We need a chilling hot plate module for our resist coater and developer track: one slide-in unit that bakes a coated 200 mm wafer and chills it straight afterwards. At the moment wafers wait for the robot after the bake, so no two get the same heat. Bake range is 70 to 200 °C, within 0.5 °C across the wafer. Chilling must start within 8 s of the end of the bake and bring the wafer down to 25 °C. I want 25 wafers an hour with a 90 s bake. Recipes change several times a shift, so it can't just sit there until it cools by itself.

The bay fixes the width at 310 mm and holds the unit by M4 screws from below, 236 mm apart across and 724 mm along. It has its own bottom and rear covers. Stay under 1,000 mm long, 175 mm high at any moment of the cycle, and 25 kg dry. The robot sets wafers down within 1.5 mm; they must bake within 1 mm of centre. Its hand leaves the middle 80 mm of the wafer free and needs 12 mm of height under it. The track supplies 208 V on a 10 A breaker, 24 V, air at 0.5 MPa, water at 23 °C and 1.5 l/min, nitrogen at 6 l/min, and an exhaust that draws 5 l/min. Resist fumes go to that exhaust, and whatever collects residue must come out for washing without being levelled again. If air or power fails, nothing may drop on a wafer or the robot's hand. No single electrical fault may take the heater past 260 °C.

We'll build 400 a year. We're a precision machine shop: simple jigs and formers are fine, casting or moulding tools are not, and our mills reach about 500 mm.

---

**The wait is the real problem**

The 8 s rules out a separate chill station served by the robot, because the robot may be busy elsewhere. The module has to move the wafer itself. Stacking hot and cold plates would save length, but 175 mm of height must also hold an opening chamber and the drives. I have 1,000 mm of length, so the stations go in line: hot station at the robot end, chill plate behind it, services at the rear.

The chill plate travels. It runs in under the lifted wafer, takes it and carries it away. A separate transfer arm would add a hand-over and another axis. Three pins through the hot plate lift the wafer, and two slots in the chill plate let it pass them. The same pins serve the robot, so the cold side needs none. The price is that the chill plate must return over the hot station to hand the wafer back, and the next wafer can't bake meanwhile.

The pins stand on a 62 mm circle, inside the free 80 mm. Their 20 mm stroke lifts the wafer 15.5 mm above the hot plate's guides, where the hand needs 12. The chill plate, 10 mm thick with guides 2 mm high, passes through the same space with 2 mm above it and 1.5 mm below.

**How fast heat crosses the gap**

Resting a wafer flat on metal invites dirt and uneven contact. On both plates it sits on sapphire balls that stand 0.1 mm proud. Gas across that gap carries 0.026/0.0001 = 260 W/m²K, or about 8 W/K over the wafer. A wafer stores about 40 J/K, so its time constant is 5 s, and cooling from 200 to 25 °C takes about 22 s over a plate that stays at 23 °C. The wafer brings 40 x 177 = 7 kJ, which warms the plate by a few degrees until the water carries it off, so the real time is longer.

Six coned PEEK guides on each plate catch a wafer 1.7 mm off centre. On the chill plate they form a 201 mm pocket. At 200 °C the same pocket on the hot plate would open to 0.90 mm of play at each guide round a cold wafer, which could then land 0.90/cos 30° = 1.04 mm off centre between two guides, where 1 mm is allowed. So the hot pocket is 200.6 mm, which leaves (0.90 - 0.2)/cos 30° = 0.81 mm. Once warm, the wafer is 0.05 mm larger in radius and lies at most 0.65/cos 30° = 0.75 mm off. The hot guides' cones are 1.4 mm wide, 0.2 mm more than the chill plate's, to keep the catch.

The chill plate is aluminium. Cross-drilled water channels would need plugs close to wafers, so I bed one bent 316 tube, 6 x 0.8 mm, in a groove in its underside with heat-conducting epoxy. The plate overhangs its carriage by 320 mm. A solid plate would sag 0.06 mm under its own weight; the groove makes that somewhat more, still small against 1.5 mm.

A rod cylinder with 250 mm of stroke needs over 500 mm when extended, and there are 368 mm between rear wall and cross wall. A magnet-coupled rodless cylinder of 15 mm bore fits and gives 88 N at 0.5 MPa. Two ball rails guide the shuttle; the drive floats across the travel, so cylinder and rails don't fight. Shock absorbers stop 150 mm/s in 6 mm, which is 0.15²/(2 x 0.006) = 1.9 m/s².

**A hot plate that grows**

The hot plate is 6 mm aluminium, 229 mm across, with a bonded foil heater of seven 200 W zones: three round ones and four rim quarters of equal area, each with its own sensor. Together they draw 1,400/208 = 6.7 A. A single zone couldn't correct a cool rim.

From 23 to 200 °C the plate grows 0.45 mm in radius at its supports. Rigid posts would bow it. Three posts folded from 0.8 mm stainless are soft along the radius and stiff around it, so the plate stays centred.

Eight air jets beneath the plate cool it between recipes. Their air must not reach the resist, so a 0.1 mm polyimide diaphragm closes the gap round the rim. It bows as the plate grows; a sliding seal would rub and shed particles. Six steel strips hold its inner edge and two rings clamp its outer edge.

Nitrogen enters through 36 orifices of 0.8 mm, crosses the wafer and leaves through a perforated diffuser in the lid. Twelve notches in the lid's rim prevent suction. With the track's full 6 l/min of nitrogen against 5 l/min of exhaust, 1 l/min would leave by them into the bay. So a needle valve with flow meter, delivered loose for the track's end of the nitrogen tube, holds the supply to 4 l/min, and the notches draw 1 l/min of bay air in. That valve isn't among the model's parts yet.

**Opening the lid in a shallow box**

The lid rises 36 mm. Two upright cylinders would have to run in step and would take up height. One cylinder lies flat instead and drives a steel cam whose slot rises 36 mm in 60. A yoke carries the motion to a ball rail on each side wall. Closing, a 20 mm bore with a 10 mm rod gives 118 N, so 118 x 60/36 = 197 N at the lid before friction, against about 35 N to flatten the hollow seal until the lid meets its metal stop.

Each of the module's own cylinders has pilot-operated checks, which trap its air when supply or power fails. The lid frame hooks on to its lift arms. With the exhaust union undone and two screws out, it slides off for washing, and its levelling screws stay untouched.

**Electrical faults**

A welded relay must not cook the plate. Five manual-reset cut-outs, set at 220 °C, sit on the rim quarters and in the middle. They are wired in series with the coil of a relay that breaks both lines, and each zone is fused at both ends. One central cut-out would notice a runaway rim quarter too late.

**What the shop makes**

A frame milled from solid would start as a 55 kg block and wouldn't fit our mills. I screw it together from 6061 plate: 6 mm side walls, a 20 mm front wall, and a cross wall and two ribs that carry the shuttle. At 750 mm the side walls are too long for our mills as well; they need a router, and whether that is ours or a supplier's must be settled. On the rib beside the cam, each rail's seat and shoulder are cut in one holding, and dowels place the hot station's supports and the cross wall. Edge holes are drilled in jigs.

Decks, trays and light brackets are laser-cut sheet, folded where needed, which suits 400 a year without press tools. Chamber rings, lid and skirt are turned; the stainless pan is spun over a former. Ball guides, cylinders, valves, fittings, heater, sensors and rubber seals are bought.

Assembly starts at the cross wall: one rib with the shuttle drive, the other with the lid's cylinder, then cam, pin lift, carriage, rear wall and bridge. The yoke goes in after the first side wall and before the second. The hot station is built and wired on the bench and dropped in on four posts, two of which locate it, so it can be exchanged whole. Front wall, decks, chill plate and the service end with its wiring follow, then the lid frame, most of the tubes, and the rear plate last, over them.

**Check against the brief**

- Size: met but for one hose coupling and the lines at the sides. 864 x 310 x 155 mm with the lid open, screw heads included, where 1,000 x 310 x 175 mm is allowed. The coupling for the jets' air hangs loose in its tube at the service end and, as modelled, stands 4 mm outside the 310 mm. It must be turned parallel to the side before the unit slides in. The track's cables and the hoses to the bay's shutter pass through the side windows and end up to 18 mm outside; does the bay leave room for them there?
- Mounting: met. M4 holes 236 x 724 mm apart.
- Mass: about 20 kg dry by estimate, under 25; to be weighed.
- Start of chilling: lid 1.2 s, pins 1 s, shuttle 1.7 s, pins 1 s, together 4.9 s of the 8 s allowed. Met by calculation; to be timed.
- Chilling to 25 °C and output: 90 s bake, 13 s of moves and at least 22 s of chilling make 125 s of the 144 s available. The other 19 s must cover the robot and the chill plate's own warming. To be tested.
- Placing: met by calculation for the catch, 1.7 mm where 1.5 is asked; not yet shown for the 1 mm. At 200 °C a cold wafer of exactly 200 mm lands at most 0.81 mm off centre, but one at the usual lower limit of 199.8 mm lands (0.70 + 0.10)/cos 30° = 0.92 mm off. That leaves 0.08 mm for the guides' own position, which must be worked out; if it isn't enough, the pocket must be made smaller. At 70 °C the pocket is tighter.
- Robot's hand: met, 15.5 mm of height for the 12 needed, and the pins stay within 64.5 mm of the free 80.
- Supply: met for current, 6.7 A on the 10 A breaker; missed for the jets and the duct. The jets also need air at 0.3 MPa, switched by the track, and the duct in the front wall, which draws warm air from under the hot station, needs suction beyond the 5 l/min. Neither is among the track's supplies. For the jets the module must bring its own pressure reducer and valve, sized for their flow, and that flow is to be agreed; for the duct, can the track spare more suction?
- Spread of 0.5 °C and cooling between recipes: to be tested.
- Fumes: the exhaust path is there, and with 4 l/min of nitrogen the notches draw bay air in; whether any fumes still leave by them is to be tested. The 0.5 °C test must cover the rim, which that air cools, and the resist must be checked for particles from the bay.
- Washing: met for lid, diffuser and exhaust pipe; missed for the rings round the hot plate. As modelled they stay in and can only be wiped; what settles there is to be tested. The upper ring must come out too: six screws free it, but it clamps the diaphragm, so refitting has to be tried.
- Air or power failure: provided for by the checks; to be tested on each axis. The bay's shutter, which the module also switches, has no checks: can it drop on the hand when its air fails? If so, its lines need them too.
- 260 °C after one fault: to be tested with each zone held on.

The weak spot is the lid's overhang. The roller sits 215 mm behind the lid's centre, so a full closing force puts 197 x 0.215 = 42 N m on two guide blocks, and not evenly, because the roller sits near one wall. That must be checked against their rating. The 1.5 mm under the chill plate also depends on careful setting.

**Air for the jets**

The jets' own pressure reducer and valve aren't yet in the model that follows. They hold up its release. So does the duct's suction until the track's answer is in; if none can be spared, the duct needs a source of its own.

design.py (build123d, millimetres) builds the pieces and their assembly, and ends with product, the parts list, where each made piece names the folder of its shop programs. Its other words: bodies: what moves as one, the first standing still; joins: how the copies of a body hold; joints: a tree, each at 0 in the pose drawn; after: joints that move first; stops: copies that meet at the end of a range; loops: pins that close a linkage; followers: pushed along until they touch; order: each copy with the way it comes from, and how far; show: about six seconds of the product at work; stands: false if it is held, hung or bolted down; mounted: what a wall, door or bench holds; along: threaded on before the wire is fixed; bends: pressed aside as the other moves; part_of: the larger machine; yearly: how many are made in a year; spec: the ratings, loads, sizes and flows of such a product; drives: what moves each axis; tools: tool points with their payload; harnesses: wires and cables with their ends, holds and runs, cut to length. Part 1 of 8:

FILE: design.py
"""Chilling hot plate module for 200 mm wafers, lying on its raised lid frame with the underside open.

x runs from the service end to the robot end, the cable side is -y and the pipe side +y. "Up" in use is -z.
Plates of the frame share the frame's datum; round pieces and bought parts stand on their own axis.
"""
import math
from functools import cache
from typing import NamedTuple

from build123d import *


PX, NX, PY, NY, PZ, NZ = (1, 0, 0), (-1, 0, 0), (0, 1, 0), (0, -1, 0), (0, 0, 1), (0, 0, -1)
CABLE, PIPE = -1, 1
SIDES = (CABLE, PIPE)
CUT = Mode.SUBTRACT


def size(span):
    return span[1] - span[0]


def mid(span):
    return (span[0] + span[1]) / 2


def both(half):
    return -half, half


def about(centre, width):
    return centre - width / 2, centre + width / 2


def handed(span, hand):
    return tuple(sorted(hand * v for v in span))


def row(first, pitch, count):
    return [first + k * pitch for k in range(count)]


def spread(pitch, count, centre=0):
    return row(centre - pitch * (count - 1) / 2, pitch, count)


def polar(radius, angles, centre=(0, 0)):
    return [(centre[0] + radius * math.cos(math.radians(a)), centre[1] + radius * math.sin(math.radians(a))) for a in angles]


def grid(us, vs):
    return [(u, v) for u in us for v in vs]


def at_x(x, spots):
    return [(x, y, z) for y, z in spots]


def at_y(y, spots):
    return [(x, y, z) for x, z in spots]


def at_z(z, spots):
    return [(x, y, z) for x, y in spots]


def step(point, way, length):
    return tuple(p + w * length for p, w in zip(point, way))


def back(way):
    return tuple(-w for w in way)


# ---------------------------------------------------------------- Sizes: frame
LENGTH, HALF, WALL = 750, 155, 6
INNER = HALF - WALL
TOP, BASE = 67, 155  # the walls' wafer-side edge and their underside
WALL_Z = (TOP, BASE)
FLOOR_Z = (147, BASE)  # bridge and rear plate
FRONT_X, REAR_X, BRIDGE_X = (730, LENGTH), (0, 5), (343, 418)
REAR_BAR_X, REAR_BAR_Z, REAR_PLATE_Z = (0, 9), (TOP, 75), (150, BASE)
TIE_X, TIE_Z = (410, 418), (TOP, 75)
CROSS_X, CROSS_Y, CROSS_Z = (373, 383), (-60, 76), (70, FLOOR_Z[0])
WINDOWS = {CABLE: ((288, 412), (85, 147)), PIPE: ((307, 395), (80, 147))}
WINDOW_R, REAR_WINDOW_R, REAR_WALL_STEP = 6, 8, 135
WALL_TAPS = {CABLE: grid((144, 270), [148]), PIPE: grid((161, 256), [82])}  # M3, for the bay's shutter and cable clips
REAR_PLATE_BAR, REAR_PLATE_WING, REAR_PLATE_LUG = 23, (74, -55), (76, 138)  # its narrow middle, and the inner corners of its two ends
REAR_PLATE_WINDOW, REAR_PLATE_TAPS = ((30, 69), (-135, -96)), grid((18, 34), [-67])
BRIDGE_TAPS = {4: [*grid((363, 395), both(141)), (398, -67)], 3: [*grid((354, 408), both(117)), (382, 117), (361, 96), (402, -125)]}  # by thread
BRIDGE_RELIEF_HALF, BRIDGE_RELIEF = 16, 3  # a flared channel across its inner face
CROSS_WINDOW, CAM_RIB_WINDOW = ((48, 68), (92, 130)), ((18, 44), (93, 133))  # ways for air lines
VENTS, VENT_WIDTH = [((16, 99), 114), ((16, 99), 103), ((16, 226), 92)], 4
HOSE_WINDOW, CABLE_WINDOW = ((-52, 140), (112, 145)), ((-143, -78), (86, 143))
BAY_HOLES_X, BAY_HOLES_Y = (12, 736), both(118)
CAM_RIB_X, CAM_RIB_Y, CAM_RIB_Z = (REAR_X[1], 390), (-70, CROSS_Y[0]), (82, 139)
DRIVE_RIB_X, DRIVE_RIB_Y, DRIVE_RIB_Z = (REAR_X[1], CROSS_X[0]), (38, 44), (82, 119)
FLANGE_Z, CAM_FLANGE_Y, DRIVE_FLANGE_Y = (82, 88), (-78, -47), (DRIVE_RIB_Y[0], 77)
SHOULDER_WIDTH, SHOULDER, RAIL_SEAT = 4, 1.5, 1  # milled edges and grooves that line the rails up
RUB_X, RUB_Y, RUB_Z = (48, 281), (CAM_RIB_Y[1], -58), (100, CAM_RIB_Z[1])
SHELF_X, SHELF_EDGE, SHELF_Z, SHELF_NOTCH, SHELF_SEAT = (30, 300), 89, (141, 146), 120, 83  # the notch's edge in y; where it meets the wall in x
SHELF_FLANGE_X, SHELF_FLANGE_Y, SHELF_FLANGE_Z = (95, 243), (143, INNER), (121, SHELF_Z[0])
SHELF_TAPS = [*grid((36, 148), (95, 132)), (178, 122), (184, 100), (195, 131), (215, 100), (258, 94), (294, 100)]
TAG, DECK, SHEET = 0.5, 1, 1.5
CORNER = 3  # chamfer on the free corners of milled plates
DECK_Z = TOP - DECK
LANE, DECK_SEAM = 83, 386  # half width of the shuttle's lane; where the cool decks end
DECK_NOTCHES, DECK_NOTCH = row(157, 90, 3), (6, 144)  # x; width and inner end
DECK_START, DECK_BAY_X, DECK_BAY_Y = {CABLE: 18, PIPE: 27}, (47, 149), 112  # the pipe side's deck is cut away round the bulkhead plate
BULKHEAD_X, BULKHEAD_Y, BULKHEAD_Z, BULKHEAD_PAD = (DECK_START[PIPE], 133), (122, INNER - 0.2), (TOP, 72), 88
PORT_PLATE_X, PORT_PLATE_Y, SPARE_PORTS = (DECK_BAY_X[0] + 1.5, BULKHEAD_PAD - 1), DECK_BAY_Y + 2, [(13, (69, 135)), (4.5, (56, 135))]
FRONT_GALLERY, FRONT_GALLERY_D = (742, 136), 11  # x and z of the duct in the front wall
CUP_PLUG_D, CUP_PLUG, CUP_SEAT = 12, 4, 6  # its plugs and their reamed seats
SUCTION_HOLE_D, SUCTION_HOLES, FRONT_PORTS = 2.5, grid(spread(21.5, 12), [140]), grid((-73, 98.5), [131])  # the spare port draws like the holes
POST_COVER_X, POST_COVER_Y = (DECK_SEAM, 505), (110, HALF)
DOWEL_D, DOWEL_LENGTH, DOWEL_PRESS, DOWEL_SLIP, DOWEL_MOUTH = 3, 10, 2.98, 3.05, 5.5
SHORT_DOWEL, DOWEL_PROUD, DOWEL_SPARE = 8, 2.5, 0.5  # blind dowels line the hot station up with pins and shuttle
STAY_SHEET, STAY_X, STAY_FINGER, STAY_Z, STAY_HOLES = 3, (423, 453), (443, -112), (138.5, 154), grid((428, 441), [150])
TIE_BASE, TIE_BASE_H, HEATER_BUNDLE, CLIP_AXIS = 12.5, 3.2, 12.8, 8.5
WALL_CLIPS, BRIDGE_MOUNT, WALL_MOUNT = grid((113, 236), [135]), (366, -132), (272, 120)
CORD_CLAMP, CORD_CLAMP_SIZE, CORD_CLAMP_PITCH, CORD_D = (127, 118), (10, 20, 6), 13.5, 8  # two halves anchor the mains lead on the wall
CORD_BORE = 7.5  # the two lines and the earth need a circle of 8.4, so each is squeezed by 11%


# ---------------------------------------------------------------- Sizes: ball guides, size 12
class Guide(NamedTuple):
    rail_height: float
    pitch: float
    sink: float
    height: float
    width: float
    length: float
    pattern: tuple
    thread: float
    depth: float


RAIL_WIDTH = 12
TALL_GUIDE = Guide(11, 40, 4.5, 20, 27, 45, (15, 15), 4, 4.5)
LOW_GUIDE = Guide(8, 25, 4.5, 13, 27, 45, (20, 20), 3, 3.5)

# ---------------------------------------------------------------- Sizes: shuttle
HOT = (581, 0)  # axis of the hot station
HOME, REACH = -65, 185  # the shuttle's travel, from where it stands
CHILL = (HOT[0] - REACH, 0)  # middle of the wafer on the chill plate
POCKET = 201  # wafer pocket 201: the circle inside six guides
CHILL_X, CHILL_HALF, CHILL_Z = (104, 510), 111, (50, 60)
ROOT_END, ROOT_TOP = 213, CHILL_Z[0] - 0.5  # the plate is thicker where it is screwed down
CHILL_CORNER, CHILL_NOSE = 5, (15, 23)  # chamfers at its root, and along and across its nose
PROBE_POCKET, PROBE_DEPTH = ((194, 207), (52, 70)), 6  # for a check thermometer
CHILL_DOWELS, CHILL_DOWEL_PROUD = grid([116], both(35)), 4
CHILL_GUIDE_D, CHILL_GUIDE_H, SLOT_WIDTH = 13, 2, 5
CHILL_GUIDE_WALL, CHILL_GUIDE_LEAD = 0.8, 1.2  # its cone centres a wafer that is laid up to 1.7 aside
CHILL_GUIDES = polar((POCKET + CHILL_GUIDE_D) / 2, row(0, 60, 6), CHILL)
BALL_D, BALL_VENT, WAFER_GAP, BALL_R, BALL_ANGLES = 4, 1.2, 0.1, 81, row(0, 60, 6)
BALL_SEAT_D, BALL_SEAT, CHILL_BALLS = BALL_D + 0.05, BALL_D - WAFER_GAP, polar(BALL_R, BALL_ANGLES, CHILL)
STEM_D, STEM_ROOT, STEM_RELIEF, GUIDE_STEM = 3, 2.3, 1, 6  # M3 stems of chill guides and pin holders
CARRIAGE_X, CARRIAGE_Y, CARRIAGE_Z = (106, 190), (-70, 78), (CHILL_Z[1], FLANGE_Z[0] - LOW_GUIDE.height)
RISER_WAY = ((162, CARRIAGE_X[1] + 10), (-49, -13))  # notch in the carriage
SHUTTLE_RAIL_X, SHUTTLE_RAIL_Y, SHUTTLE_RAIL_HOLES, SHUTTLE_BLOCK_X = (40, 360), (-55, 64), 13, 138
RODLESS_Y, RODLESS_Z, RODLESS_D = 19.5, 101.5, 17
RODLESS_BORE, END_COVER, PISTON_MAGNETS = 15, 8, spread(8, 4)
END_BLOCK_X, END_BLOCK_Z = (12, 34), DRIVE_RIB_Z
BLOCK_SEAT_Z = (76, FLANGE_Z[0])
RODLESS_X = (END_BLOCK_X[1], CROSS_X[0])
SLIDER_X, SLIDER_SIDE, SLIDER_PATTERN = (112, 169), 35, (25, 19)
SLIDER_Y = about(RODLESS_Y, SLIDER_SIDE)
STUD_D, STUD_REAR, STUD_FRONT, END_PORT_X = 10, 12, 16, 18
STUD_SEAL, STUD_SEAT_D, SEAL_SEAT = (11, 1.5), 14.2, 1.15  # the O-ring on the rear stud, by which the air enters
STOPS = REAR_STOP, FRONT_STOP = (RODLESS_Y, 88), (7, 114.5)  # y and z of the shock absorbers, set from the lane and from the underside
ABSORBER_D, ABSORBER_PITCH, ABSORBER_LENGTH, ABSORBER_NOSE = 6, 0.75, 30, 4
ABSORBER_STROKE, PLUNGER_D, PLUNGER_PISTON_D, PLUNGER_PISTON = 6, 2, 3.5, (-11, -8)  # stops 150 mm/s at 1.9 m/s2; the wafer slips at 2.5
DRIVE_FLOAT, DRIVE_PLAY, DRIVE_BUSH_D, DRIVE_BUSH = 0.8, 0.1, 8, 6  # the slider drives by two bushes in slots, and floats across the travel
DRIVE_BUSHES = grid([mid(SLIDER_X) + SLIDER_PATTERN[0] / 2], about(RODLESS_Z, SLIDER_PATTERN[1]))
DRIVE_LEG_X, DRIVE_LEG_Y, DRIVE_LEG_END = (119, 166), (-8, SLIDER_Y[0] - DRIVE_FLOAT), 118
DRIVE_FOOT_X, DRIVE_FOOT_Y, DRIVE_FOOT_Z = (DRIVE_LEG_X[0], 187), (DRIVE_LEG_Y[0], 26), (CARRIAGE_Z[1], 77)
TUBE_D, TUBE_WALL, TUBE_BEND = 6, 0.8, 12
TUBE_COVER = 1  # of epoxy over the water tube
TUBE_Z, ELBOW_Z, ELBOW_SOCKET, ELBOW_REACH = CHILL_Z[1] - TUBE_COVER - TUBE_D / 2, 130, 12, 27
HOSE_D, HOSE_SLEEVE_D, HOSE_SOCKET, HOSE_END = 8.5, 11, 45, 66
RISERS = [(172, -21), (178, -41)]
SERPENTINE = [(262, -21), (262, 84), (485, 84), (485, 48), (315, 48), (315, 4), (468, 4), (468, -20),
              (315, -20), (315, -44), (485, -44), (485, -84), (262, -84), (262, -41)]
BED_LINE, BED_WIDTH, BED_DEPTH = [RISERS[0], *SERPENTINE, RISERS[1]], TUBE_D + 0.2, TUBE_D + TUBE_COVER + 0.05
WATER_LINE = [(*RISERS[0], ELBOW_Z - ELBOW_SOCKET), *at_z(TUBE_Z, BED_LINE), (*RISERS[1], ELBOW_Z - ELBOW_SOCKET)]
FIXED_ELBOWS, FIXED_ELBOW_Z = [(328, 112), (271, 133)], 134
HOSE_CLIPS = [(x - 59, y) for x, y in FIXED_ELBOWS]
CLIP_REACH = 12
SWITCH_X, SWITCH_REACH, SWITCH_HEIGHT = [mid(SLIDER_X) + end for end in (HOME, REACH)], 18, 5
SWITCH_GROOVE_X, SWITCH_GROOVE_Y, SWITCH_GROOVE_Z = (66, 340), (41, DRIVE_RIB_Y[1]), about(98, 10)  # in the drive rib, beside the slider's magnets
TIE_MOUNTS = [(36, 68), (214, 68)]

# ---------------------------------------------------------------- Sizes: hot station
PLATE_FACE_R, PLATE_R, PLATE_Z, PLATE_LEDGE = 111.5, 114.5, (65, 71), 66.5  # its thickness, and its ledge under the rim seal
FILM, PURGE_BORE = 0.1, 116.5
RIM_SEAL_R, RIM_SEAL_Z = (108, 122), (PLATE_Z[0], PLATE_Z[0] + FILM)
RIM_ROOM_R, RIM_ROOM_Z = 120, (64, 68)  # the seal bows in this room between the two rings as the plate grows
STRIP_R, STRIP, STRIP_ANGLES, STRIP_SPAN = (105, 112), 0.5, row(0, 60, 6), 30  # six strips hold the seal's inner edge; degrees between the screws of each
HOT_POCKET = 200.6  # when cold; at 200 C it opens by 0.8 round a cold wafer
HOT_GUIDE_D, HOT_GUIDE_H, HOT_GUIDE_LEAD = 11, 3.5, 1.4  # its cone, too, centres a wafer that is laid up to 1.7 aside
HOT_GUIDES = polar((HOT_POCKET + HOT_GUIDE_D) / 2, row(30, 60, 6), HOT)
FOIL_R, FOIL, FOIL_BASE = 104, 0.4, 0.2
ZONE_R, ZONE_LANE = (39, 55, 68), 2  # three round zones and four quarters of the rim, all of one area
HOT_BALLS = [(0, 0), *polar(BALL_R, BALL_ANGLES)]
SENSORS = [(8, 0), *polar(47, [90]), *polar(61.5, [180]), *polar(82, row(45, 90, 4))]  # one a zone
SENSOR_D, SENSOR_DEPTH = 3, 4
RING_R, RING_Z, RING_BORE, RING_WALL = 136, (TOP, 112.5), 116, (121, 128)
FIN_FIRST, FIN_PITCH, FIN_GAP, FIN_COUNT = 72, 4.3, 3, 8
RING_GALLERY, RING_FEED_D = (6, 3.5), 3.5  # width and depth of the nitrogen gallery, and the bores that feed it
PURGE_Z, PURGE_R, PURGE_HOLE_D = (63, TOP), 125, 2.5
PURGE_HOLES = polar(PURGE_R, row(0, 10, 36))
ORIFICE_D, ORIFICE = 0.8, 1.5  # meters each hole, so that all blow alike
SEAL_R, SEAL_CORD, SEAL_WALL, SEAL_GROOVE = 130, 3, 0.4, (3.8, 2.35)  # hollow, so that 35 N squeeze it by 22%, until the lid meets the ring
PAN_R, PAN_FLOOR, PAN_FLANGE, PAN_BEND, PAN_EYE = 102, 100, RING_Z[1] + SHEET, 3, 10
PAN_ANGLES, PAN_VENT_D, PAN_VENT_R, PAN_PORT_D, PAN_PORTS = row(7.5, 22.5, 16), 6, (72, 92), 10, polar(55, row(75, 90, 4))  # the jets' air leaves by these
CUTOUT_D, CUTOUT_H, CUTOUT_LEAD, CUTOUT_ANGLES = 16, 10, (7, 7), PAN_ANGLES[2::4]  # its leads leave at this radius and height
CUTOUTS = [*polar(PAN_VENT_R[1], CUTOUT_ANGLES), (-6, 0)]  # on each rim quarter and in the middle; a rod resets them through the pan's vents and eye
PAN_CABLE_D, PAN_CABLE_ANGLE = 20, 300
PAN_CABLE_HOLE = polar(76, [PAN_CABLE_ANGLE])[0]
PLATE_SCREW_R, PLATE_POST_ANGLES = mid(STRIP_R), row(-STRIP_SPAN / 2, 120, 3)
PLATE_POSTS = polar(PLATE_SCREW_R, PLATE_POST_ANGLES, HOT)
LEAF, LEAF_WIDTH, LEAF_WINDOW = 0.8, 10, (20, 5)  # the posts are folded leaves
LEAF_WEB, LEAF_FOOT, LEAF_TOE = 6.3, 1.3, 4  # web and foot screw, outward of the plate's screw; each end past its screw
POST_FEET = polar(PLATE_SCREW_R + LEAF_FOOT, PLATE_POST_ANGLES, HOT)
PAN_CLIP, PAN_CLIP_WAY, PAN_CLIP_RISE, PAN_CLIP_BAND = (595, -72), 15, 12, 0.8  # holds the heater's leads where they leave the pan
SUPPORT_X, SUPPORT_Y, SUPPORT_Z = about(HOT[0], 124), (89, INNER), (135, 141)
LUG_X, LUG_WIDTH, LUG_Y = about(HOT[0], 98), 22, (141, INNER)
SUPPORT_POST_D, SUPPORT_POSTS = 10, {hand: grid(about(HOT[0], 110), [hand * 98]) for hand in SIDES}
HEAD_PILOT, FOOT_PILOT, PILOT_PLAY, PILOT_SLOT = (5.5, 1.2), (7, 2.5), 0.04, 1  # the cable side's posts enter pan and support: diameter and length
TAB, TAB_REACH, JET_D, JET_LENGTH = 3, 11, 7, 8  # the screwed tab of each nozzle and inlet, and the body that is brazed into it
SPIGOT_D, SPIGOT_LENGTH, INLET_SEAL = 4, 6, 2
# radius, angle on the pan, way of the tab, way of the tube
NOZZLES = [(90, 75, 170, -15), (55, 30, 275, 0), (90, 345, 75, 140), (55, 120, 200, 25),
           (90, 165, 255, 35), (55, 300, 215, 35), (90, 255, 170, 50), (55, 210, 280, 240)]
INLETS = [(45, 315, 180), (135, 225, 180), (225, 135, 0), (315, 225, 90)]  # angle, way of the tab, way of the tube
INLET_ELBOW_Z, INLET_SOCKET, INLET_REACH = 145, 10, 23
INLET_STUB, PORT_DEPTH = INLET_ELBOW_Z - INLET_SOCKET - PAN_FLANGE, 6.5
AIR_X, AIR_Y, AIR_Z = (690, 710), (-INNER, -117), (80, 151)
AIR_GALLERY, AIR_OUTLET_X, AIR_LEVELS, AIR_INLET_Z = (700, -133), 703, row(92, 11, 4), 134
GAS_X, GAS_Y, GAS_Z = (372, 404), (114, 128), (75, FLOOR_Z[0])
GAS_FLANGE_Y, GAS_FLANGE_Z = (78, GAS_Y[0]), (141.5, GAS_Z[1])
GAS_GALLERY, GAS_GALLERY_D, GAS_LEVELS = (397, 118.5), 5, row(87, 11, 5)  # the first port is the inlet
GAS_TUBE_D, AIR_TUBE_D = 3, 4  # to nozzles and inlets, and to the cylinders
NIPPLE_REACH, MINI_AXIS, MINI_REACH, COLLAR = 13, 4.8, 15, 3  # of miniature and push-in fittings
MINI_NUT_D = {GAS_TUBE_D: 7, AIR_TUBE_D: 7.4, TUBE_D: 9.4}
GAS_VALVE, GAS_VALVE_LENGTH = (357, GAS_Y[1] + MINI_AXIS, GAS_LEVELS[0]), 47  # its outlet, in line with the manifold's inlet
PILOT_PORT, PILOT_REACH = (-32, 0), 9
GAS_PIPE_D, GAS_PIPE_WALL, GAS_PIPE_SOCKET = 4, 0.5, 6
GAS_PIPE_LENGTH = GAS_GALLERY[0] - MINI_REACH - GAS_VALVE[0] + 2 * GAS_PIPE_SOCKET
UNION_REACH, UNION_STUD = 24, 21  # of a bulkhead union, from its shoulder
FERRULE_THREAD, FERRULE_REACH = 4, 14
COUPLING_HALF, LEAK_SENSOR_D = 13, 24
GAS_UNION, GAS_BRACKET, GAS_FOOT = (128, 90, 113), 3, (101, 47)  # the nitrogen line's bulkhead union; sheet and corner of its bracket
GAS_BRACKET_WIDTH = 20

# ---------------------------------------------------------------- Sizes: pin lift
PIN_STROKE, PIN_D, PIN_TIP = 20, 2.5, PLATE_Z[0] + 1
PIN_SPOTS = polar(31, row(30, 120, 3))
PINS = [(HOT[0] + x, y) for x, y in PIN_SPOTS]
ARM_X, ARM_HALF, ARM_Z, ARM_EYE = (425, 519.5), 41.5, (137, 142), 42
LAP_X, LAP_Z, ARM_SCREW_Y = (509, 535), (133, ARM_Z[0]), spread(31, 3)
HOLDER_D, HOLDER_H, HOLDER_LEAD, PIN_SEAT = 6, 8, 0.8, 6
PIN_LENGTH, PIN_NOSE = ARM_Z[0] - HOLDER_H + PIN_SEAT - PIN_TIP, 0.8
BUSH_D, BUSH_BORE, BUSH_LENGTH = 8, 4.2, PAN_FLOOR - PLATE_Z[1] - 2
BUSH_FLANGE_D, BUSH_FLANGE, BUSH_HEAD_D, BUSH_HEAD = 16, 5, 12, 13
BUSH_POCKET_D, BUSH_POCKET, BUSH_POINT = HOLDER_D + 2.5, 6, 118  # more room round the holder than the bore leaves round the pin
BUSH_LEAD = BUSH_POCKET_D / 2 / math.tan(math.radians(BUSH_POINT / 2))
E_CLIP_GROOVE, E_CLIP_D, E_CLIP = 6, 12, 0.7  # DIN 6799
PIN_RAIL_Y, PIN_RAIL_Z, PIN_BLOCK_Z = -12, (70, 146), 114.5
PIN_RAIL_X = CROSS_X[1] - RAIL_SEAT
CARRIER_X, CARRIER_Z = (PIN_RAIL_X + TALL_GUIDE.height, 408), (130, ARM_Z[0])
CARRIER_PLATE_X, CARRIER_LUG, CARRIER_LEG_END = (389, 443), 16, 100
PIN_CYLINDER_SIDE, PIN_CYLINDER_Z = 25, (69, 106)  # bore 12
PIN_CYLINDER = (CROSS_X[1] + PIN_CYLINDER_SIDE / 2, -41.5)
PIN_PORTS, PIN_PORT_LEANS = (6, 26), (22, 0)  # from the cylinder's foot, and how far each tube leans toward +x
DUAL_D, DUAL_HEIGHT, DUAL_AXIS = 9.6, 24, 19  # a speed controller on each port meters the air both in and out
REED_D, REED_LENGTH, REED_SUNK, REED_HEAD = 4, 22, 1.6, 6  # reed switches lie in round grooves along the cylinders
PIN_REEDS = [(9, 20, NZ), (-9, 8.5, PZ)]  # up and down: groove, the lead's end from the cylinder's foot, and the way of the sensing tip

# ---------------------------------------------------------------- Sizes: lid and its lift
LID_STROKE, CAM_STROKE = 36, 60
CYLINDER_STROKE, OVERTRAVEL = 65, 1  # the lid seats with stroke and slot in hand, so that the air presses it home
LID_RAIL_X, LID_BLOCK_Z = 485, 90.5
LIFT_X, LIFT_Y, LIFT_Z = (461, 505), (118, INNER - TALL_GUIDE.height), about(LID_BLOCK_Z, TALL_GUIDE.length)
YOKE_X, YOKE_HALF, YOKE_Z = (412, 460), 130, (85, 95)
POST_X, POST_END, BACKING_END, BAR_Y = (420, 455), 87, 44, (140, 148)
ON_BAR = (0, mid(BAR_Y))  # origin of the pieces that serve both arms
LIFT_ARM_X, LIFT_ARM_Z = (231, 647), (16, 28)
HOOK_X, HOOK_FILLET = (225, LIFT_ARM_X[0]), 1.2
LID_ARM_END, LID_ARM_Z = LIFT_ARM_X[1] - 0.5, (3, 15)
ARM_STOP_X = (LIFT_ARM_X[1], 652)
KEEPER_X, KEEPER_Y, KEEPER_Z = (459, 478), (BAR_Y[1], 154), (4, 26.5)
KEEPER_PLAY, KEEPER_LEAD = 0.5, 1  # beside the lift arm
KEY_X, KEY_Z = (464, 481), about(20, 8)
LID_BRIDGE_X, LID_BRIDGE_Z, LID_BRIDGE_WINDOW = about(HOT[0], 104), (LID_ARM_Z[0], 11), (46, 236)
LID_R, LID_Z = 134, (LID_BRIDGE_Z[1], PURGE_Z[0] - LID_STROKE)
LID_SEAM = 23  # between the lid and its skirt
LID_ROOF, PLENUM_R, SKIRT_R, DIFFUSER_Z = 3, 117.5, 128, (20, 21)
SKIRT_LEDGE_Z = (DIFFUSER_Z[1], 25)  # clamps the diffuser, and turns the nitrogen inward over the wafer
BREATHERS, BREATHER = 12, (6, 1.5)  # notches over the seal, wide and deep: 60 mm2 keep the shut chamber within 5 Pa of the room
DIFFUSER_HOLE_D, DIFFUSER_HOLES = 2, [(0, 0), *[spot for k in range(1, 5) for spot in polar(8 * k, row(0, 60 / k, 6 * k))]]
EXHAUST_PORT_D, EXHAUST_SEAL, EXHAUST_SEAT_D = 5, (6, 1.5), 9.2
EXHAUST_X, EXHAUST_HALF, EXHAUST_Z = (457, 479), 45, (0, LID_Z[0])
PIPE_Z, FORK_X, FORK_HALF, FORK_D, FORK_WALL, FORK_BEND, FORK_SOCKET = 6, 425, 35, 8, 1, 16, 8
EXHAUST_PORTS, FORK_END = grid([472], both(FORK_HALF)), EXHAUST_X[0] + FORK_SOCKET
FORK_LINE = at_z(PIPE_Z, [(FORK_END, -FORK_HALF), (FORK_X, -FORK_HALF), (FORK_X, FORK_HALF), (FORK_END, FORK_HALF)])
PIPE_Y, UNION_X, UNION_LENGTH, PIPE_CLIP_X = -131, 261, 40, 305
PIPE_LINE, PIPE_BEND = at_z(PIPE_Z, [(FORK_X - 2, 0), (358, 0), (334, PIPE_Y), (UNION_X + 5, PIPE_Y)]), 3 * TUBE_D
BULKHEAD, BULKHEAD_WASHER = (99, 138), 4
CAM_RAIL_X, CAM_RAIL_Z, CAM_BLOCK_X = (270, 390), 122, 361.5
CAM_X, CAM_Y, CAM_TOP, CAM_HEEL = (333, 440), (-98, CAM_RIB_Y[0] - TALL_GUIDE.height), 136, 102
ROLLER, ROLLER_D, ROLLER_SEAT_D = (366, 88), 12, 4.03  # x and z
ROLLER_PLAY, SLOT_OVERRUN = 0.1, 2  # the rod's nuts set the open lid's height within the overrun
FOLLOWER_Y, FOLLOWER_Z = (-105, -99), (YOKE_Z[1], 101)
FOLLOWER_EYE, FOLLOWER_NECK_Y, FOLLOWER_STEP, FOLLOWER_TOE_X, FOLLOWER_TOE_Y = 7, -121, 436, (445, 458), (-119, -89)
FOLLOWER_RIB, FOLLOWER_FILLET = 4, 8  # its neck bears the stalled cylinder at every closing
CYLINDER_X, CYLINDER_Y, CYLINDER_Z = (133, 241), (-129, -93), (101, 131)  # bore 20
ROD_Y, ROD_Z, ROD_D, ROD_END, ROD_THREAD = mid(CYLINDER_Y), mid(CYLINDER_Z), 10, 317, 24
CYLINDER_PORTS_X, LID_REEDS = (143, 224), [(200 - CAM_STROKE, 123), (200, 117)]  # the reed switches' lead ends in x and z
CYLINDER_PLATE_X, CYLINDER_PLATE_Z, CYLINDER_PLATE_NOTCH = (117, 243), (CYLINDER_Z[1], 137), (224, -92)
ROD_BRACKET_X, ROD_BRACKET_Y, ROD_BRACKET_Z, ROD_BRACKET_SLANT = (327, CAM_X[0]), (-120, CAM_Y[1]), (105, 134), (20, 10)
GUARD_FOOT, GUARD_LIP_X, GUARD_LIP_Y, GUARD_LIP_Z = -101, (255, 331), -141, 145
THROTTLE_PLATE = ((34, 109), (-124, CAM_RIB_Y[0]))
THROTTLE_X, THROTTLE_Y, THROTTLE_Z = row(42.5, 11.5, 6), (-115, -102), (FLANGE_Z[0], 98)
NEEDLE_Z = VENTS[-1][1]  # a screwdriver reaches the speed controllers through the long slot in the wall

# ---------------------------------------------------------------- Sizes: service end
TRAY_X, TRAY_LIP, TRAY_FLOOR = (-111, 0), 143, BASE - SHEET
NOTCH_X, NOTCH_Y, NOTCH_LIP = (-73, -7), (81, HALF), 146
RELAY_X, RELAY_Y, RELAY_Z = (-105.5, -6), (-55, 153), (TOP, 111)
RELAY_LIP, COVER_END, COVER_VENT_D, COVER_VENT_PITCH = 15, -15, 4, 6.5
COVER_VENTS = [(x + COVER_VENT_PITCH / 2 * (k % 2), y) for k, y in enumerate(row(-42, 7, 27)) for x in row(-94, COVER_VENT_PITCH, 11)]
COVER_SLOT, COVER_SLOT_FLARE = 4.5, 1.5
RELAY_FLOOR, BOARD_SPACER, BOARD_COLLAR, STANDOFF, BOARD_HOLE_D = RELAY_Z[1] - SHEET, 7, 2.5, 8, 3.2
RELAY_BOARD_X, RELAY_BOARD_Y, RELAY_BOARD_Z = (-100, -12), (23, 152), (101, RELAY_Z[1] - STANDOFF)
RELAY_BOARD_HOLES = grid(about(mid(RELAY_BOARD_X), 78), (28, 136))
CHANNEL_X, CHANNEL_Y = spread(10, len(SENSORS), mid(RELAY_BOARD_X)), 76  # each zone's terminal; its fuse and relay stand behind it
LUG, LOCK_WASHER, WASHER = 0.8, 0.5, {3: 0.5, 4: 0.8}  # thickness of a ring terminal, of its toothed washer, and of plain washers by thread
CLINCH_HOLE, CLINCH_HEAD, CLINCH_SHANK = 4.2, 1.5, 0.75  # self-clinching nuts M3
VALVE_FOOT = TRAY_FLOOR - CLINCH_HEAD
COIL_PLATE_Z, COIL_ANGLE, COIL_PITCH = (TRAY_FLOOR - 5, TRAY_FLOOR), 125, 30
COIL_PLATE_X, COIL_PLATE_Y, COIL_PLATE_NOTCH = (-105.5, -42), (-83, 153), (-77, -42)
COIL_FOOT, COIL_EYE, COIL_HEIGHT, COIL_PINS, COIL_PIN_LENGTH = 3.2, 11, 25, 15, 7.5
COILS = [*grid([-92], row(131, -33, 6)), (-58, -63)]
BRACKET_X, BRACKET_Y, BRACKET_TOP, BRACKET_WING = (-101, -86), (-150, -97), 65, -78
NAME_PLATE, NAME_PLATE_AT, SERIAL_TAG, SERIAL_TAG_AT = (43, 36), (-125, 130), (27, 36), (102, 88)  # sizes, and middles in y and z
SOCKET, SOCKET_BODY, SOCKET_SPAN, SOCKET_PITCH = (-89, 108), (12.4, 37.6), (-20, 9), 48  # x and z; its mouth and its back, from the bracket
SOCKET_MOUTH, SOCKET_DEPTH, WAY_PITCH = (9.9, 35.1), 10, 4.2  # takes a Mini-Fit 2x8 plug, 9.6 x 34.8, which goes 9 in
SOCKET_CATCH, SOCKET_PLAY = (3.4, 1.4), 0.6  # the ramp for the plug's latch, wide and high; room in the bracket's window
BOARD_X, BOARD_Y, BOARD_Z = (-105, -10), (-56, 76), (49.9, 51.5)
BOARD_HOLES, BOARD_SEAT = grid(about(mid(BOARD_X), 85), about(mid(BOARD_Y), 121)), BOARD_Z[1] + BOARD_SPACER
BOARD_TIES = about(mid(BOARD_Y), 80)  # slots in its bracket
BOARD_ARM_WIDTH, BOARD_ARM_END = 30, -128
TRIMMER_Y, SUPPLY_PLUG_X, DRIVE_PLUG_X = row(-6, 16.5, 3), -70, -48  # on the board's rear edge and its pipe-side edge
SENSOR_PLUG_X, COIL_PLUG_X, SWITCH_PLUG_X = -68, -45, -27.5  # on its cable-side edge
VALVES, VALVE_PATTERN, VALVE_BASE = (-43, -106), (44, 23), 10
SOLENOIDS = [["PURGE"], ["SHUTTER_SHUT"], ["PINS_UP", "PINS_DOWN"], ["SHUTTLE_OUT", "SHUTTLE_HOME"], ["LID_OPEN", "LID_CLOSE"]]  # by valve; the first feeds port A
VALVE_STATIONS, VALVE_LENGTH, VALVE_WIDTH, VALVE_HEIGHT = spread(8, len(SOLENOIDS)), 34, 7.6, 36
PORT_A, PORT_B = 30, 20  # heights
VALVE_PORTS = {name: (y, z) for names, y in zip(SOLENOIDS, VALVE_STATIONS) for name, z in zip(names, (PORT_A, PORT_B))} | {"SHUTTER_OPEN": (VALVE_STATIONS[1], PORT_B)}
VALVE_HALF, VALVE_SUPPLY_X, VALVE_EXHAUST_X = (27, 20), 10, -10  # of its base


# ---------------------------------------------------------------- Fastenings
CAP, BUTTON, PAN, FLAT, SUNK, GRUB = "Cap screw", "Button screw", "Pan screw", "Flat screw", "Countersunk screw", "Set screw"
STANDARD = {CAP: "ISO4762", BUTTON: "ISO7380", PAN: "ISO7045", FLAT: "ISO7046", SUNK: "ISO10642", GRUB: "ISO4026"}
HEAD = {(CAP, 3): (5.5, 3), (CAP, 4): (7, 4), (CAP, 5): (8.5, 5), (BUTTON, 3): (5.7, 1.65), (BUTTON, 4): (7.6, 2.2), (PAN, 3): (5.6, 2.4),
        (PAN, 4): (8, 3.1), (FLAT, 3): (6.3, 1.65), (SUNK, 4): (8.96, 2.48)}
FLAT_RIM = 5.5  # an ISO 7046 head ends short of its full cone, which is the ISO 15065 countersink
CLEARANCE, COUNTERBORE, PITCH = {3: 3.4, 4: 4.5, 5: 5.5}, {3: 6.2, 4: 8, 5: 13}, {3: 0.5, 4: 0.7, 5: 0.8, 6: 1, 10: 1}
FASTENINGS = []


class Screws:
    """Like screws that go the same way. faces: where they enter the piece that they hold, which is `through` thick;
    sink: how deep their heads are let in. Those on the four moving bodies are set in low-outgassing thread locker."""

    def __init__(self, kind, d, length, faces, way, through, sink=0):
        self.kind, self.d, self.length, self.faces, self.way, self.through, self.sink = kind, d, length, faces, way, through, sink
        self.name = f"{kind} M{d}x{length}"
        first = sum(len(other.faces) for other in FASTENINGS if other.name == self.name) + 1
        self.copies = [f"{self.name}-{first + k}" for k in range(len(faces))]
        FASTENINGS.append(self)


def wall_screws(spots, hands=SIDES, d=3, length=10):
    return {hand: Screws(CAP, d, length, at_y(hand * HALF, spots), (0, -hand, 0), WALL, d + 0.2) for hand in hands}


def block_spots(guide, along, across):
    return grid(about(along, guide.pattern[0]), about(across, guide.pattern[1]))


def rail_spots(guide, span, count):
    return spread(guide.pitch, count, mid(span))


def deck_screws(spots):
    return Screws(BUTTON, 3, 6, at_z(DECK_Z, spots), PZ, DECK)


EDGE_Y, FLOOR_MID, TIE_MID = HALF - WALL / 2, mid(FLOOR_Z), mid(TIE_Z)
REAR_PLATE_SCREWS = wall_screws(grid((5, 70), [FLOOR_MID]))
REAR_WALL_SCREWS = wall_screws([(mid(REAR_BAR_X), mid(REAR_BAR_Z))])
BRIDGE_SCREWS = wall_screws(grid(about(mid(BRIDGE_X), 67), [FLOOR_MID]))
TIE_SCREWS = wall_screws([(mid(TIE_X), TIE_MID + 0.5)])
FRONT_SCREWS = wall_screws([*grid([mid(FRONT_X)], about(mid(WALL_Z), 79)), *grid(about(mid(FRONT_X), 12), [mid(WALL_Z)])])
SHELF_SCREWS = wall_screws(grid(row(105, 43, 4), [126]), [PIPE], length=8)
SUPPORT_SCREWS = wall_screws(grid(LUG_X, [145]), d=4, length=8)
AIR_SCREWS = wall_screws(grid([706], (90, 130)), [CABLE])
WALL_SCREWS = [REAR_PLATE_SCREWS, REAR_WALL_SCREWS, BRIDGE_SCREWS, TIE_SCREWS, FRONT_SCREWS, SHELF_SCREWS, SUPPORT_SCREWS, AIR_SCREWS]
CROSS_SCREWS = Screws(CAP, 4, 12, at_z(BASE, grid([mid(CROSS_X)], (-47, 64))), NZ, size(FLOOR_Z), 4.2)
CAM_RIB_SCREWS = Screws(CAP, 4, 12, at_y(CAM_RIB_Y[0], grid([mid(CROSS_X)], (94, 110))), PY, size(CAM_RIB_Y), 4.2)
DRIVE_RIB_SCREWS = Screws(CAP, 3, 12, at_x(CROSS_X[1], [(mid(DRIVE_RIB_Y), 112), (70, mid(FLANGE_Z))]), NX, size(CROSS_X), 3.2)
CAM_RIB_END_SCREWS = Screws(CAP, 3, 10, at_x(0, grid([mid(CAM_RIB_Y)], (95, 130))), PX, size(REAR_X), 3.2)
DRIVE_RIB_END_SCREWS = Screws(CAP, 3, 10, at_x(0, grid((48, 70), [mid(FLANGE_Z)])), PX, size(REAR_X), 3.2)
RUB_SCREWS = Screws(FLAT, 3, 8, at_y(RUB_Y[1], [*grid((54, 275), (106, 133)), (160, 133)]), NY, size(RUB_Y))
COOL_DECK_SCREWS = {CABLE: deck_screws(grid((30, 128, 218, 308, 380), [-EDGE_Y])), PIPE: deck_screws(grid((218, 308, 380), [EDGE_Y]))}
BULKHEAD_SCREWS = deck_screws([(BULKHEAD_X[1] - 5, EDGE_Y)])
DECK_END_SCREWS, DECK_HANG_SCREWS = (Screws(CAP, 3, 6, [(DECK_START[PIPE] + 4, y, DECK_Z)], PZ, DECK) for y in (EDGE_Y, 141))
PORT_PLATE_SCREWS, PORT_HANG_SCREWS = (Screws(CAP, 3, 6, [(PORT_PLATE_X[1] - 6, y, DECK_Z)], PZ, DECK) for y in (EDGE_Y, 127))
HOT_DECK_SCREWS = {hand: deck_screws([(676, hand * EDGE_Y)]) for hand in SIDES}
POST_COVER_SCREWS = {hand: Screws(BUTTON, 3, 8, at_z(DECK_Z - DECK, grid((393, 470), [hand * EDGE_Y])), PZ, 2 * DECK) for hand in SIDES}
FRONT_DECK_SCREWS = {hand: deck_screws([(742, hand * 100)]) for hand in SIDES}

SHUTTLE_RAIL_SCREWS = [Screws(CAP, 3, 8, at_z(FLANGE_Z[0] - LOW_GUIDE.rail_height, grid(rail_spots(LOW_GUIDE, SHUTTLE_RAIL_X, SHUTTLE_RAIL_HOLES), [y])),
                              PZ, LOW_GUIDE.rail_height, LOW_GUIDE.sink) for y in SHUTTLE_RAIL_Y]
CARRIAGE_SCREWS = Screws(CAP, 3, 8, at_z(CARRIAGE_Z[0], [s for y in SHUTTLE_RAIL_Y for s in block_spots(LOW_GUIDE, SHUTTLE_BLOCK_X, y)]), PZ, size(CARRIAGE_Z), 4)
DRIVE_FOOT_SCREWS = Screws(CAP, 4, 10, at_z(CARRIAGE_Z[0], grid((130, 160), [14])), PZ, size(CARRIAGE_Z), 4.2)
DRIVE_BUSH_SCREWS = Screws(CAP, 4, 10, at_y(SLIDER_Y[0] - DRIVE_BUSH, DRIVE_BUSHES), PY, DRIVE_BUSH)
END_BLOCK_SCREWS = Screws(CAP, 4, 35, at_z(END_BLOCK_Z[1], [(18, 31), (28, 8)]), NZ, size(END_BLOCK_Z), 7.5)
BLOCK_SEAT_SCREWS = Screws(CAP, 4, 12, at_z(BLOCK_SEAT_Z[0], grid([mid(END_BLOCK_X)], (48, 59))), PZ, size(BLOCK_SEAT_Z))
CHILL_SCREWS = Screws(CAP, 5, 14, at_z(ROOT_TOP, grid((116, 180), both(62))), PZ, CHILL_Z[1] - ROOT_TOP, 5.2)
CLIP_SCREWS = Screws(PAN, 3, 8, at_z(SHELF_Z[0] - 3, [(x, y - CLIP_REACH) for x, y in HOSE_CLIPS]), PZ, 3)
SWITCH_SCREWS = Screws(PAN, 3, 8, at_y(SWITCH_GROOVE_Y[0] + SWITCH_HEIGHT, grid(SWITCH_X, [mid(SWITCH_GROOVE_Z)])), NY, SWITCH_HEIGHT)
TIE_MOUNT_SCREWS = Screws(PAN, 3, 6, at_z(FLANGE_Z[1] + 1.5, TIE_MOUNTS), NZ, 1.5)
BRIDGE_MOUNT_SCREWS = Screws(PAN, 3, 6, at_z(FLOOR_Z[0] - 1.5, [BRIDGE_MOUNT]), PZ, 1.5)
WALL_MOUNT_SCREWS = Screws(PAN, 3, 5, at_y(1.5 - INNER, [WALL_MOUNT]), NY, 1.5)
CORD_SCREWS = Screws(CAP, 3, 16, at_y(2 * CORD_CLAMP_SIZE[2] - INNER, grid(CORD_CLAMP[:1], about(CORD_CLAMP[1], CORD_CLAMP_PITCH))), NY, 2 * CORD_CLAMP_SIZE[2])
STAY_SCREWS = Screws(CAP, 3, 8, at_y(STAY_SHEET - INNER, STAY_HOLES), NY, STAY_SHEET)

HOT_GUIDE_SCREWS = Screws(FLAT, 3, 8, at_z(PLATE_Z[0] - HOT_GUIDE_H, HOT_GUIDES), PZ, HOT_GUIDE_H)
PLATE_SCREWS = Screws(BUTTON, 3, 10, at_z(PLATE_Z[0] - STRIP, PLATE_POSTS), PZ, STRIP + size(PLATE_Z))
STRIP_SPOTS = polar(PLATE_SCREW_R, [end for angle in STRIP_ANGLES for end in about(angle, STRIP_SPAN) if end not in PLATE_POST_ANGLES], HOT)
STRIP_SCREWS = Screws(BUTTON, 3, 6, at_z(PLATE_Z[0] - STRIP, STRIP_SPOTS), PZ, STRIP)
PLATE_POST_SCREWS = Screws(CAP, 3, 6, at_z(PAN_FLANGE, POST_FEET), NZ, SHEET)
PURGE_SCREWS = Screws(FLAT, 3, 12, at_z(PURGE_Z[0], polar(PURGE_R, row(5, 60, 6), HOT)), PZ, size(PURGE_Z) + RING_GALLERY[1])
PAN_SCREWS = Screws(CAP, 3, 6, at_z(PAN_FLANGE, polar(131, row(0, 120, 3), HOT)), NZ, SHEET)
POST_HEAD_SCREWS = {hand: Screws(CAP, 4, 8, at_z(RING_Z[1], SUPPORT_POSTS[hand]), PZ, SHEET) for hand in SIDES}
POST_FOOT_SCREWS = {hand: Screws(CAP, 4, 12, at_z(SUPPORT_Z[1] + WASHER[4], SUPPORT_POSTS[hand]), NZ, size(SUPPORT_Z) + WASHER[4]) for hand in SIDES}
NOZZLE_SPOTS = [polar(radius, [angle], HOT)[0] for radius, angle, _, _ in NOZZLES]
INLET_SPOTS = polar(PURGE_R, [angle for angle, _, _ in INLETS], HOT)
NOZZLE_SCREWS = Screws(CAP, 3, 6, at_z(PAN_FLOOR + TAB, [polar(TAB_REACH, [n[2]], spot)[0] for n, spot in zip(NOZZLES, NOZZLE_SPOTS)]), NZ, TAB)
INLET_SCREWS = Screws(CAP, 3, 8, at_z(PAN_FLANGE + TAB, [polar(TAB_REACH, [n[1]], spot)[0] for n, spot in zip(INLETS, INLET_SPOTS)]), NZ, TAB + SHEET)
AIR_PLUG = Screws(GRUB, 10, 10, at_z(AIR_Z[1], [AIR_GALLERY]), NZ, 0)  # this and the gas plug are socket plugs, set in thread sealant
GAS_SCREWS = Screws(CAP, 3, 10, at_z(BASE, [(392, 104), (384, 84)]), NZ, size(FLOOR_Z), 3.2)
GAS_BRACKET_SCREWS = Screws(PAN, 3, 8, at_z(FLANGE_Z[1] + GAS_BRACKET, grid([GAS_FOOT[0] + GAS_BRACKET_WIDTH - 5], (51, 59))), NZ, GAS_BRACKET)
GAS_PLUG = Screws(GRUB, 6, 6, at_z(GAS_Z[0], [GAS_GALLERY]), PZ, 0)
PAN_CLIP_SCREW = Screws(CAP, 3, 6, at_z(PAN_FLOOR + PAN_CLIP_BAND, polar(CLIP_REACH, [PAN_CLIP_WAY - 90], PAN_CLIP)), NZ, PAN_CLIP_BAND)

PIN_RAIL_SCREWS = Screws(CAP, 3, 12, at_x(PIN_RAIL_X + TALL_GUIDE.rail_height, grid([PIN_RAIL_Y], rail_spots(TALL_GUIDE, PIN_RAIL_Z, 2))), NX, TALL_GUIDE.rail_height, TALL_GUIDE.sink)
CARRIER_SCREWS = Screws(SUNK, 4, 10, at_x(CARRIER_X[1], block_spots(TALL_GUIDE, PIN_RAIL_Y, PIN_BLOCK_Z)), NX, size(CARRIER_X))

PIN_CYLINDER_SCREWS = Screws(CAP, 3, 30, at_x(CROSS_X[1] + PIN_CYLINDER_SIDE, grid(about(PIN_CYLINDER[1], 16), [PIN_CYLINDER_Z[1] - 4.5])), NX, PIN_CYLINDER_SIDE, 3.2)
PIN_ROD_SCREW = Screws(CAP, 3, 12, at_z(CARRIER_Z[1], [PIN_CYLINDER]), NZ, size(CARRIER_Z))
ARM_SCREWS = Screws(CAP, 3, 8, at_z(ARM_Z[1], grid([435], ARM_SCREW_Y)), NZ, size(ARM_Z), 3.2)
LAP_SCREWS = Screws(CAP, 3, 6, at_z(ARM_Z[1], grid([528], ARM_SCREW_Y)), NZ, size(ARM_Z), 3)

LID_RAIL_SCREWS = {hand: Screws(CAP, 3, 12, at_y(hand * (INNER - TALL_GUIDE.rail_height), grid([LID_RAIL_X], rail_spots(TALL_GUIDE, WALL_Z, 3)[::2])),
                                (0, hand, 0), TALL_GUIDE.rail_height, TALL_GUIDE.sink) for hand in SIDES}
LIFT_SCREWS = {hand: Screws(CAP, 4, 10, at_y(hand * LIFT_Y[0], block_spots(TALL_GUIDE, LID_RAIL_X, LID_BLOCK_Z)), (0, hand, 0), size(LIFT_Y), 5) for hand in SIDES}
LIFT_ARM_SCREWS = {hand: Screws(CAP, 4, 12, at_y(hand * BAR_Y[1], grid(about(mid(POST_X), 20), (71.5, 81))), (0, -hand, 0), size(BAR_Y), 4.2) for hand in SIDES}
LIFT_POST_SCREWS = {hand: Screws(CAP, 3, 16, at_z(LIFT_ARM_Z[0], grid(spread(12, 3, mid(POST_X)), [hand * mid(BAR_Y)])), PZ, size(LIFT_ARM_Z), 3.2) for hand in SIDES}
YOKE_SCREWS = {hand: Screws(CAP, 4, 12, at_z(YOKE_Z[1], grid((441, 452), [hand * 124])), NZ, size(YOKE_Z), 4.2) for hand in SIDES}
FOLLOWER_SCREWS = {name: Screws(CAP, 4, 12, [(*spot, FOLLOWER_Z[1] + sink)], NZ, size(FOLLOWER_Z) + sink, sink)
                   for name, spot, sink in (("rib", (429, -113), FOLLOWER_RIB), ("toe", (449, -104), 0))}
CAM_RAIL_SCREWS = Screws(CAP, 3, 12, at_y(CAM_RIB_Y[0] - TALL_GUIDE.rail_height, grid(rail_spots(TALL_GUIDE, CAM_RAIL_X, 3), [CAM_RAIL_Z])), PY, TALL_GUIDE.rail_height, TALL_GUIDE.sink)
RAIL_STOP_SCREW = Screws(CAP, 4, 8, [(CAM_RAIL_X[0] - 4, CAM_RIB_Y[0], CAM_RAIL_Z + 7)], PY, 0)  # its head keeps the block on the rail
CAM_SCREWS = Screws(CAP, 4, 8, at_y(CAM_Y[0], block_spots(TALL_GUIDE, CAM_BLOCK_X, CAM_RAIL_Z)), PY, size(CAM_Y), 4)
ROD_BRACKET_SCREWS = Screws(CAP, 4, 12, at_x(ROD_BRACKET_X[0], grid([mid(CAM_Y)], (110, 128))), PX, size(ROD_BRACKET_X))
CYLINDER_SCREWS = Screws(CAP, 4, 35, at_z(CYLINDER_Z[0], grid([233], about(ROD_Y, 22))), PZ, size(CYLINDER_Z))
CYLINDER_PLATE_SCREWS = Screws(CAP, 3, 16, at_y(CAM_RIB_Y[1], grid(row(130, 40, 3), [mid(CYLINDER_PLATE_Z)])), NY, size(CAM_RIB_Y), 3.2)
GUARD_SCREWS = Screws(CAP, 4, 8, at_x(CYLINDER_X[1] + SHEET, grid([ROD_Y], about(ROD_Z, 21))), NX, SHEET)
THROTTLE_PLATE_SCREWS = Screws(PAN, 3, 6, at_z(FLANGE_Z[0] - SHEET, grid((45, 98), [-74.5])), PZ, SHEET)
THROTTLE_SCREWS = Screws(PAN, 3, 6, at_z(FLANGE_Z[0] - SHEET, grid((THROTTLE_X[0], THROTTLE_X[-1]), [mid(THROTTLE_Y)])), PZ, SHEET)
KEY_SCREWS = {hand: Screws(CAP, 3, 8, at_y(hand * KEEPER_Y[1], grid(about(mid(KEY_X), 8), [mid(KEY_Z)])), (0, -hand, 0), size(KEEPER_Y), 3.2) for hand in SIDES}
KEEPER_SCREWS = {hand: Screws(CAP, 3, 8, at_y(hand * KEEPER_Y[1], grid(about(mid(KEEPER_X), 10), [mid(LID_ARM_Z)])), (0, -hand, 0), size(KEEPER_Y), 3.2) for hand in SIDES}
ARM_STOP_SCREWS = {hand: Screws(FLAT, 3, 12, at_x(ARM_STOP_X[1], grid([hand * mid(BAR_Y)], about(mid(LIFT_ARM_Z), 6.6))), NX, size(ARM_STOP_X)) for hand in SIDES}
LOCK_SCREWS = {hand: Screws(PAN, 4, 16, [(HOOK_X[0], hand * mid(BAR_Y), mid(LIFT_ARM_Z))], PX, size(HOOK_X)) for hand in SIDES}
LID_BRIDGE_SCREWS = {hand: Screws(CAP, 4, 12, at_y(hand * BAR_Y[1], grid(spread(44, 3, HOT[0]), [mid(LID_BRIDGE_Z) - 0.3])), (0, -hand, 0), size(BAR_Y), 4.2) for hand in SIDES}
LID_SCREWS = Screws(BUTTON, 4, 14, at_z(LID_BRIDGE_Z[0] - WASHER[4], grid(about(HOT[0], 72), both(116))), PZ, size(LID_BRIDGE_Z) + WASHER[4])
LEVEL_SPOTS = grid(about(HOT[0], 66), both(127))
LEVEL_SCREWS = Screws(GRUB, 4, 10, at_z(LID_Z[0] - 10, LEVEL_SPOTS), PZ, 0)
SKIRT_SCREWS = Screws(FLAT, 3, 14, at_z(LID_Z[0], polar(123, row(0, 120, 3), HOT)), PZ, DIFFUSER_Z[1] - LID_Z[0], 0.3)  # clear of bridge and exhaust block, for cleaning
EXHAUST_SCREWS = Screws(CAP, 3, 12, at_z(EXHAUST_Z[0], grid([462], both(24))), PZ, size(EXHAUST_Z), 3.2)
PIPE_CLIP_SCREW = Screws(PAN, 3, 8, [(PIPE_CLIP_X - 9, -BAR_Y[0] + 2, PIPE_Z + 6)], NY, 2)

TRAY_SCREWS = Screws(PAN, 4, 6, at_x(-SHEET, [(144.5, 140), (-143, 80), (-66, 141), (100, 100)]), PX, SHEET)
LIP_SCREWS = Screws(PAN, 3, 5, at_x(TRAY_X[0] - WASHER[3], grid(both(149), [147.5])), PX, WASHER[3])  # tapped in the sheet, for the bay's rear cover
RELAY_TRAY_SCREWS = Screws(PAN, 3, 12, at_x(RELAY_X[1] - SHEET, grid((-46, 144), (77, 97))), PX, SHEET - RELAY_X[1])
RELAY_BOARD_SCREWS = [Screws(PAN, 3, length, at_z(RELAY_BOARD_Z[0], spots), PZ, size(RELAY_BOARD_Z))
                      for length, spots in ((12, RELAY_BOARD_HOLES[:2]), (8, RELAY_BOARD_HOLES[2:]))]  # the short ones stay clear of the tubes
COVER_SCREWS = Screws(PAN, 3, 6, at_x(RELAY_X[0] - DECK - WASHER[3], grid((-38, 141), [102.5])), PX, DECK + WASHER[3])
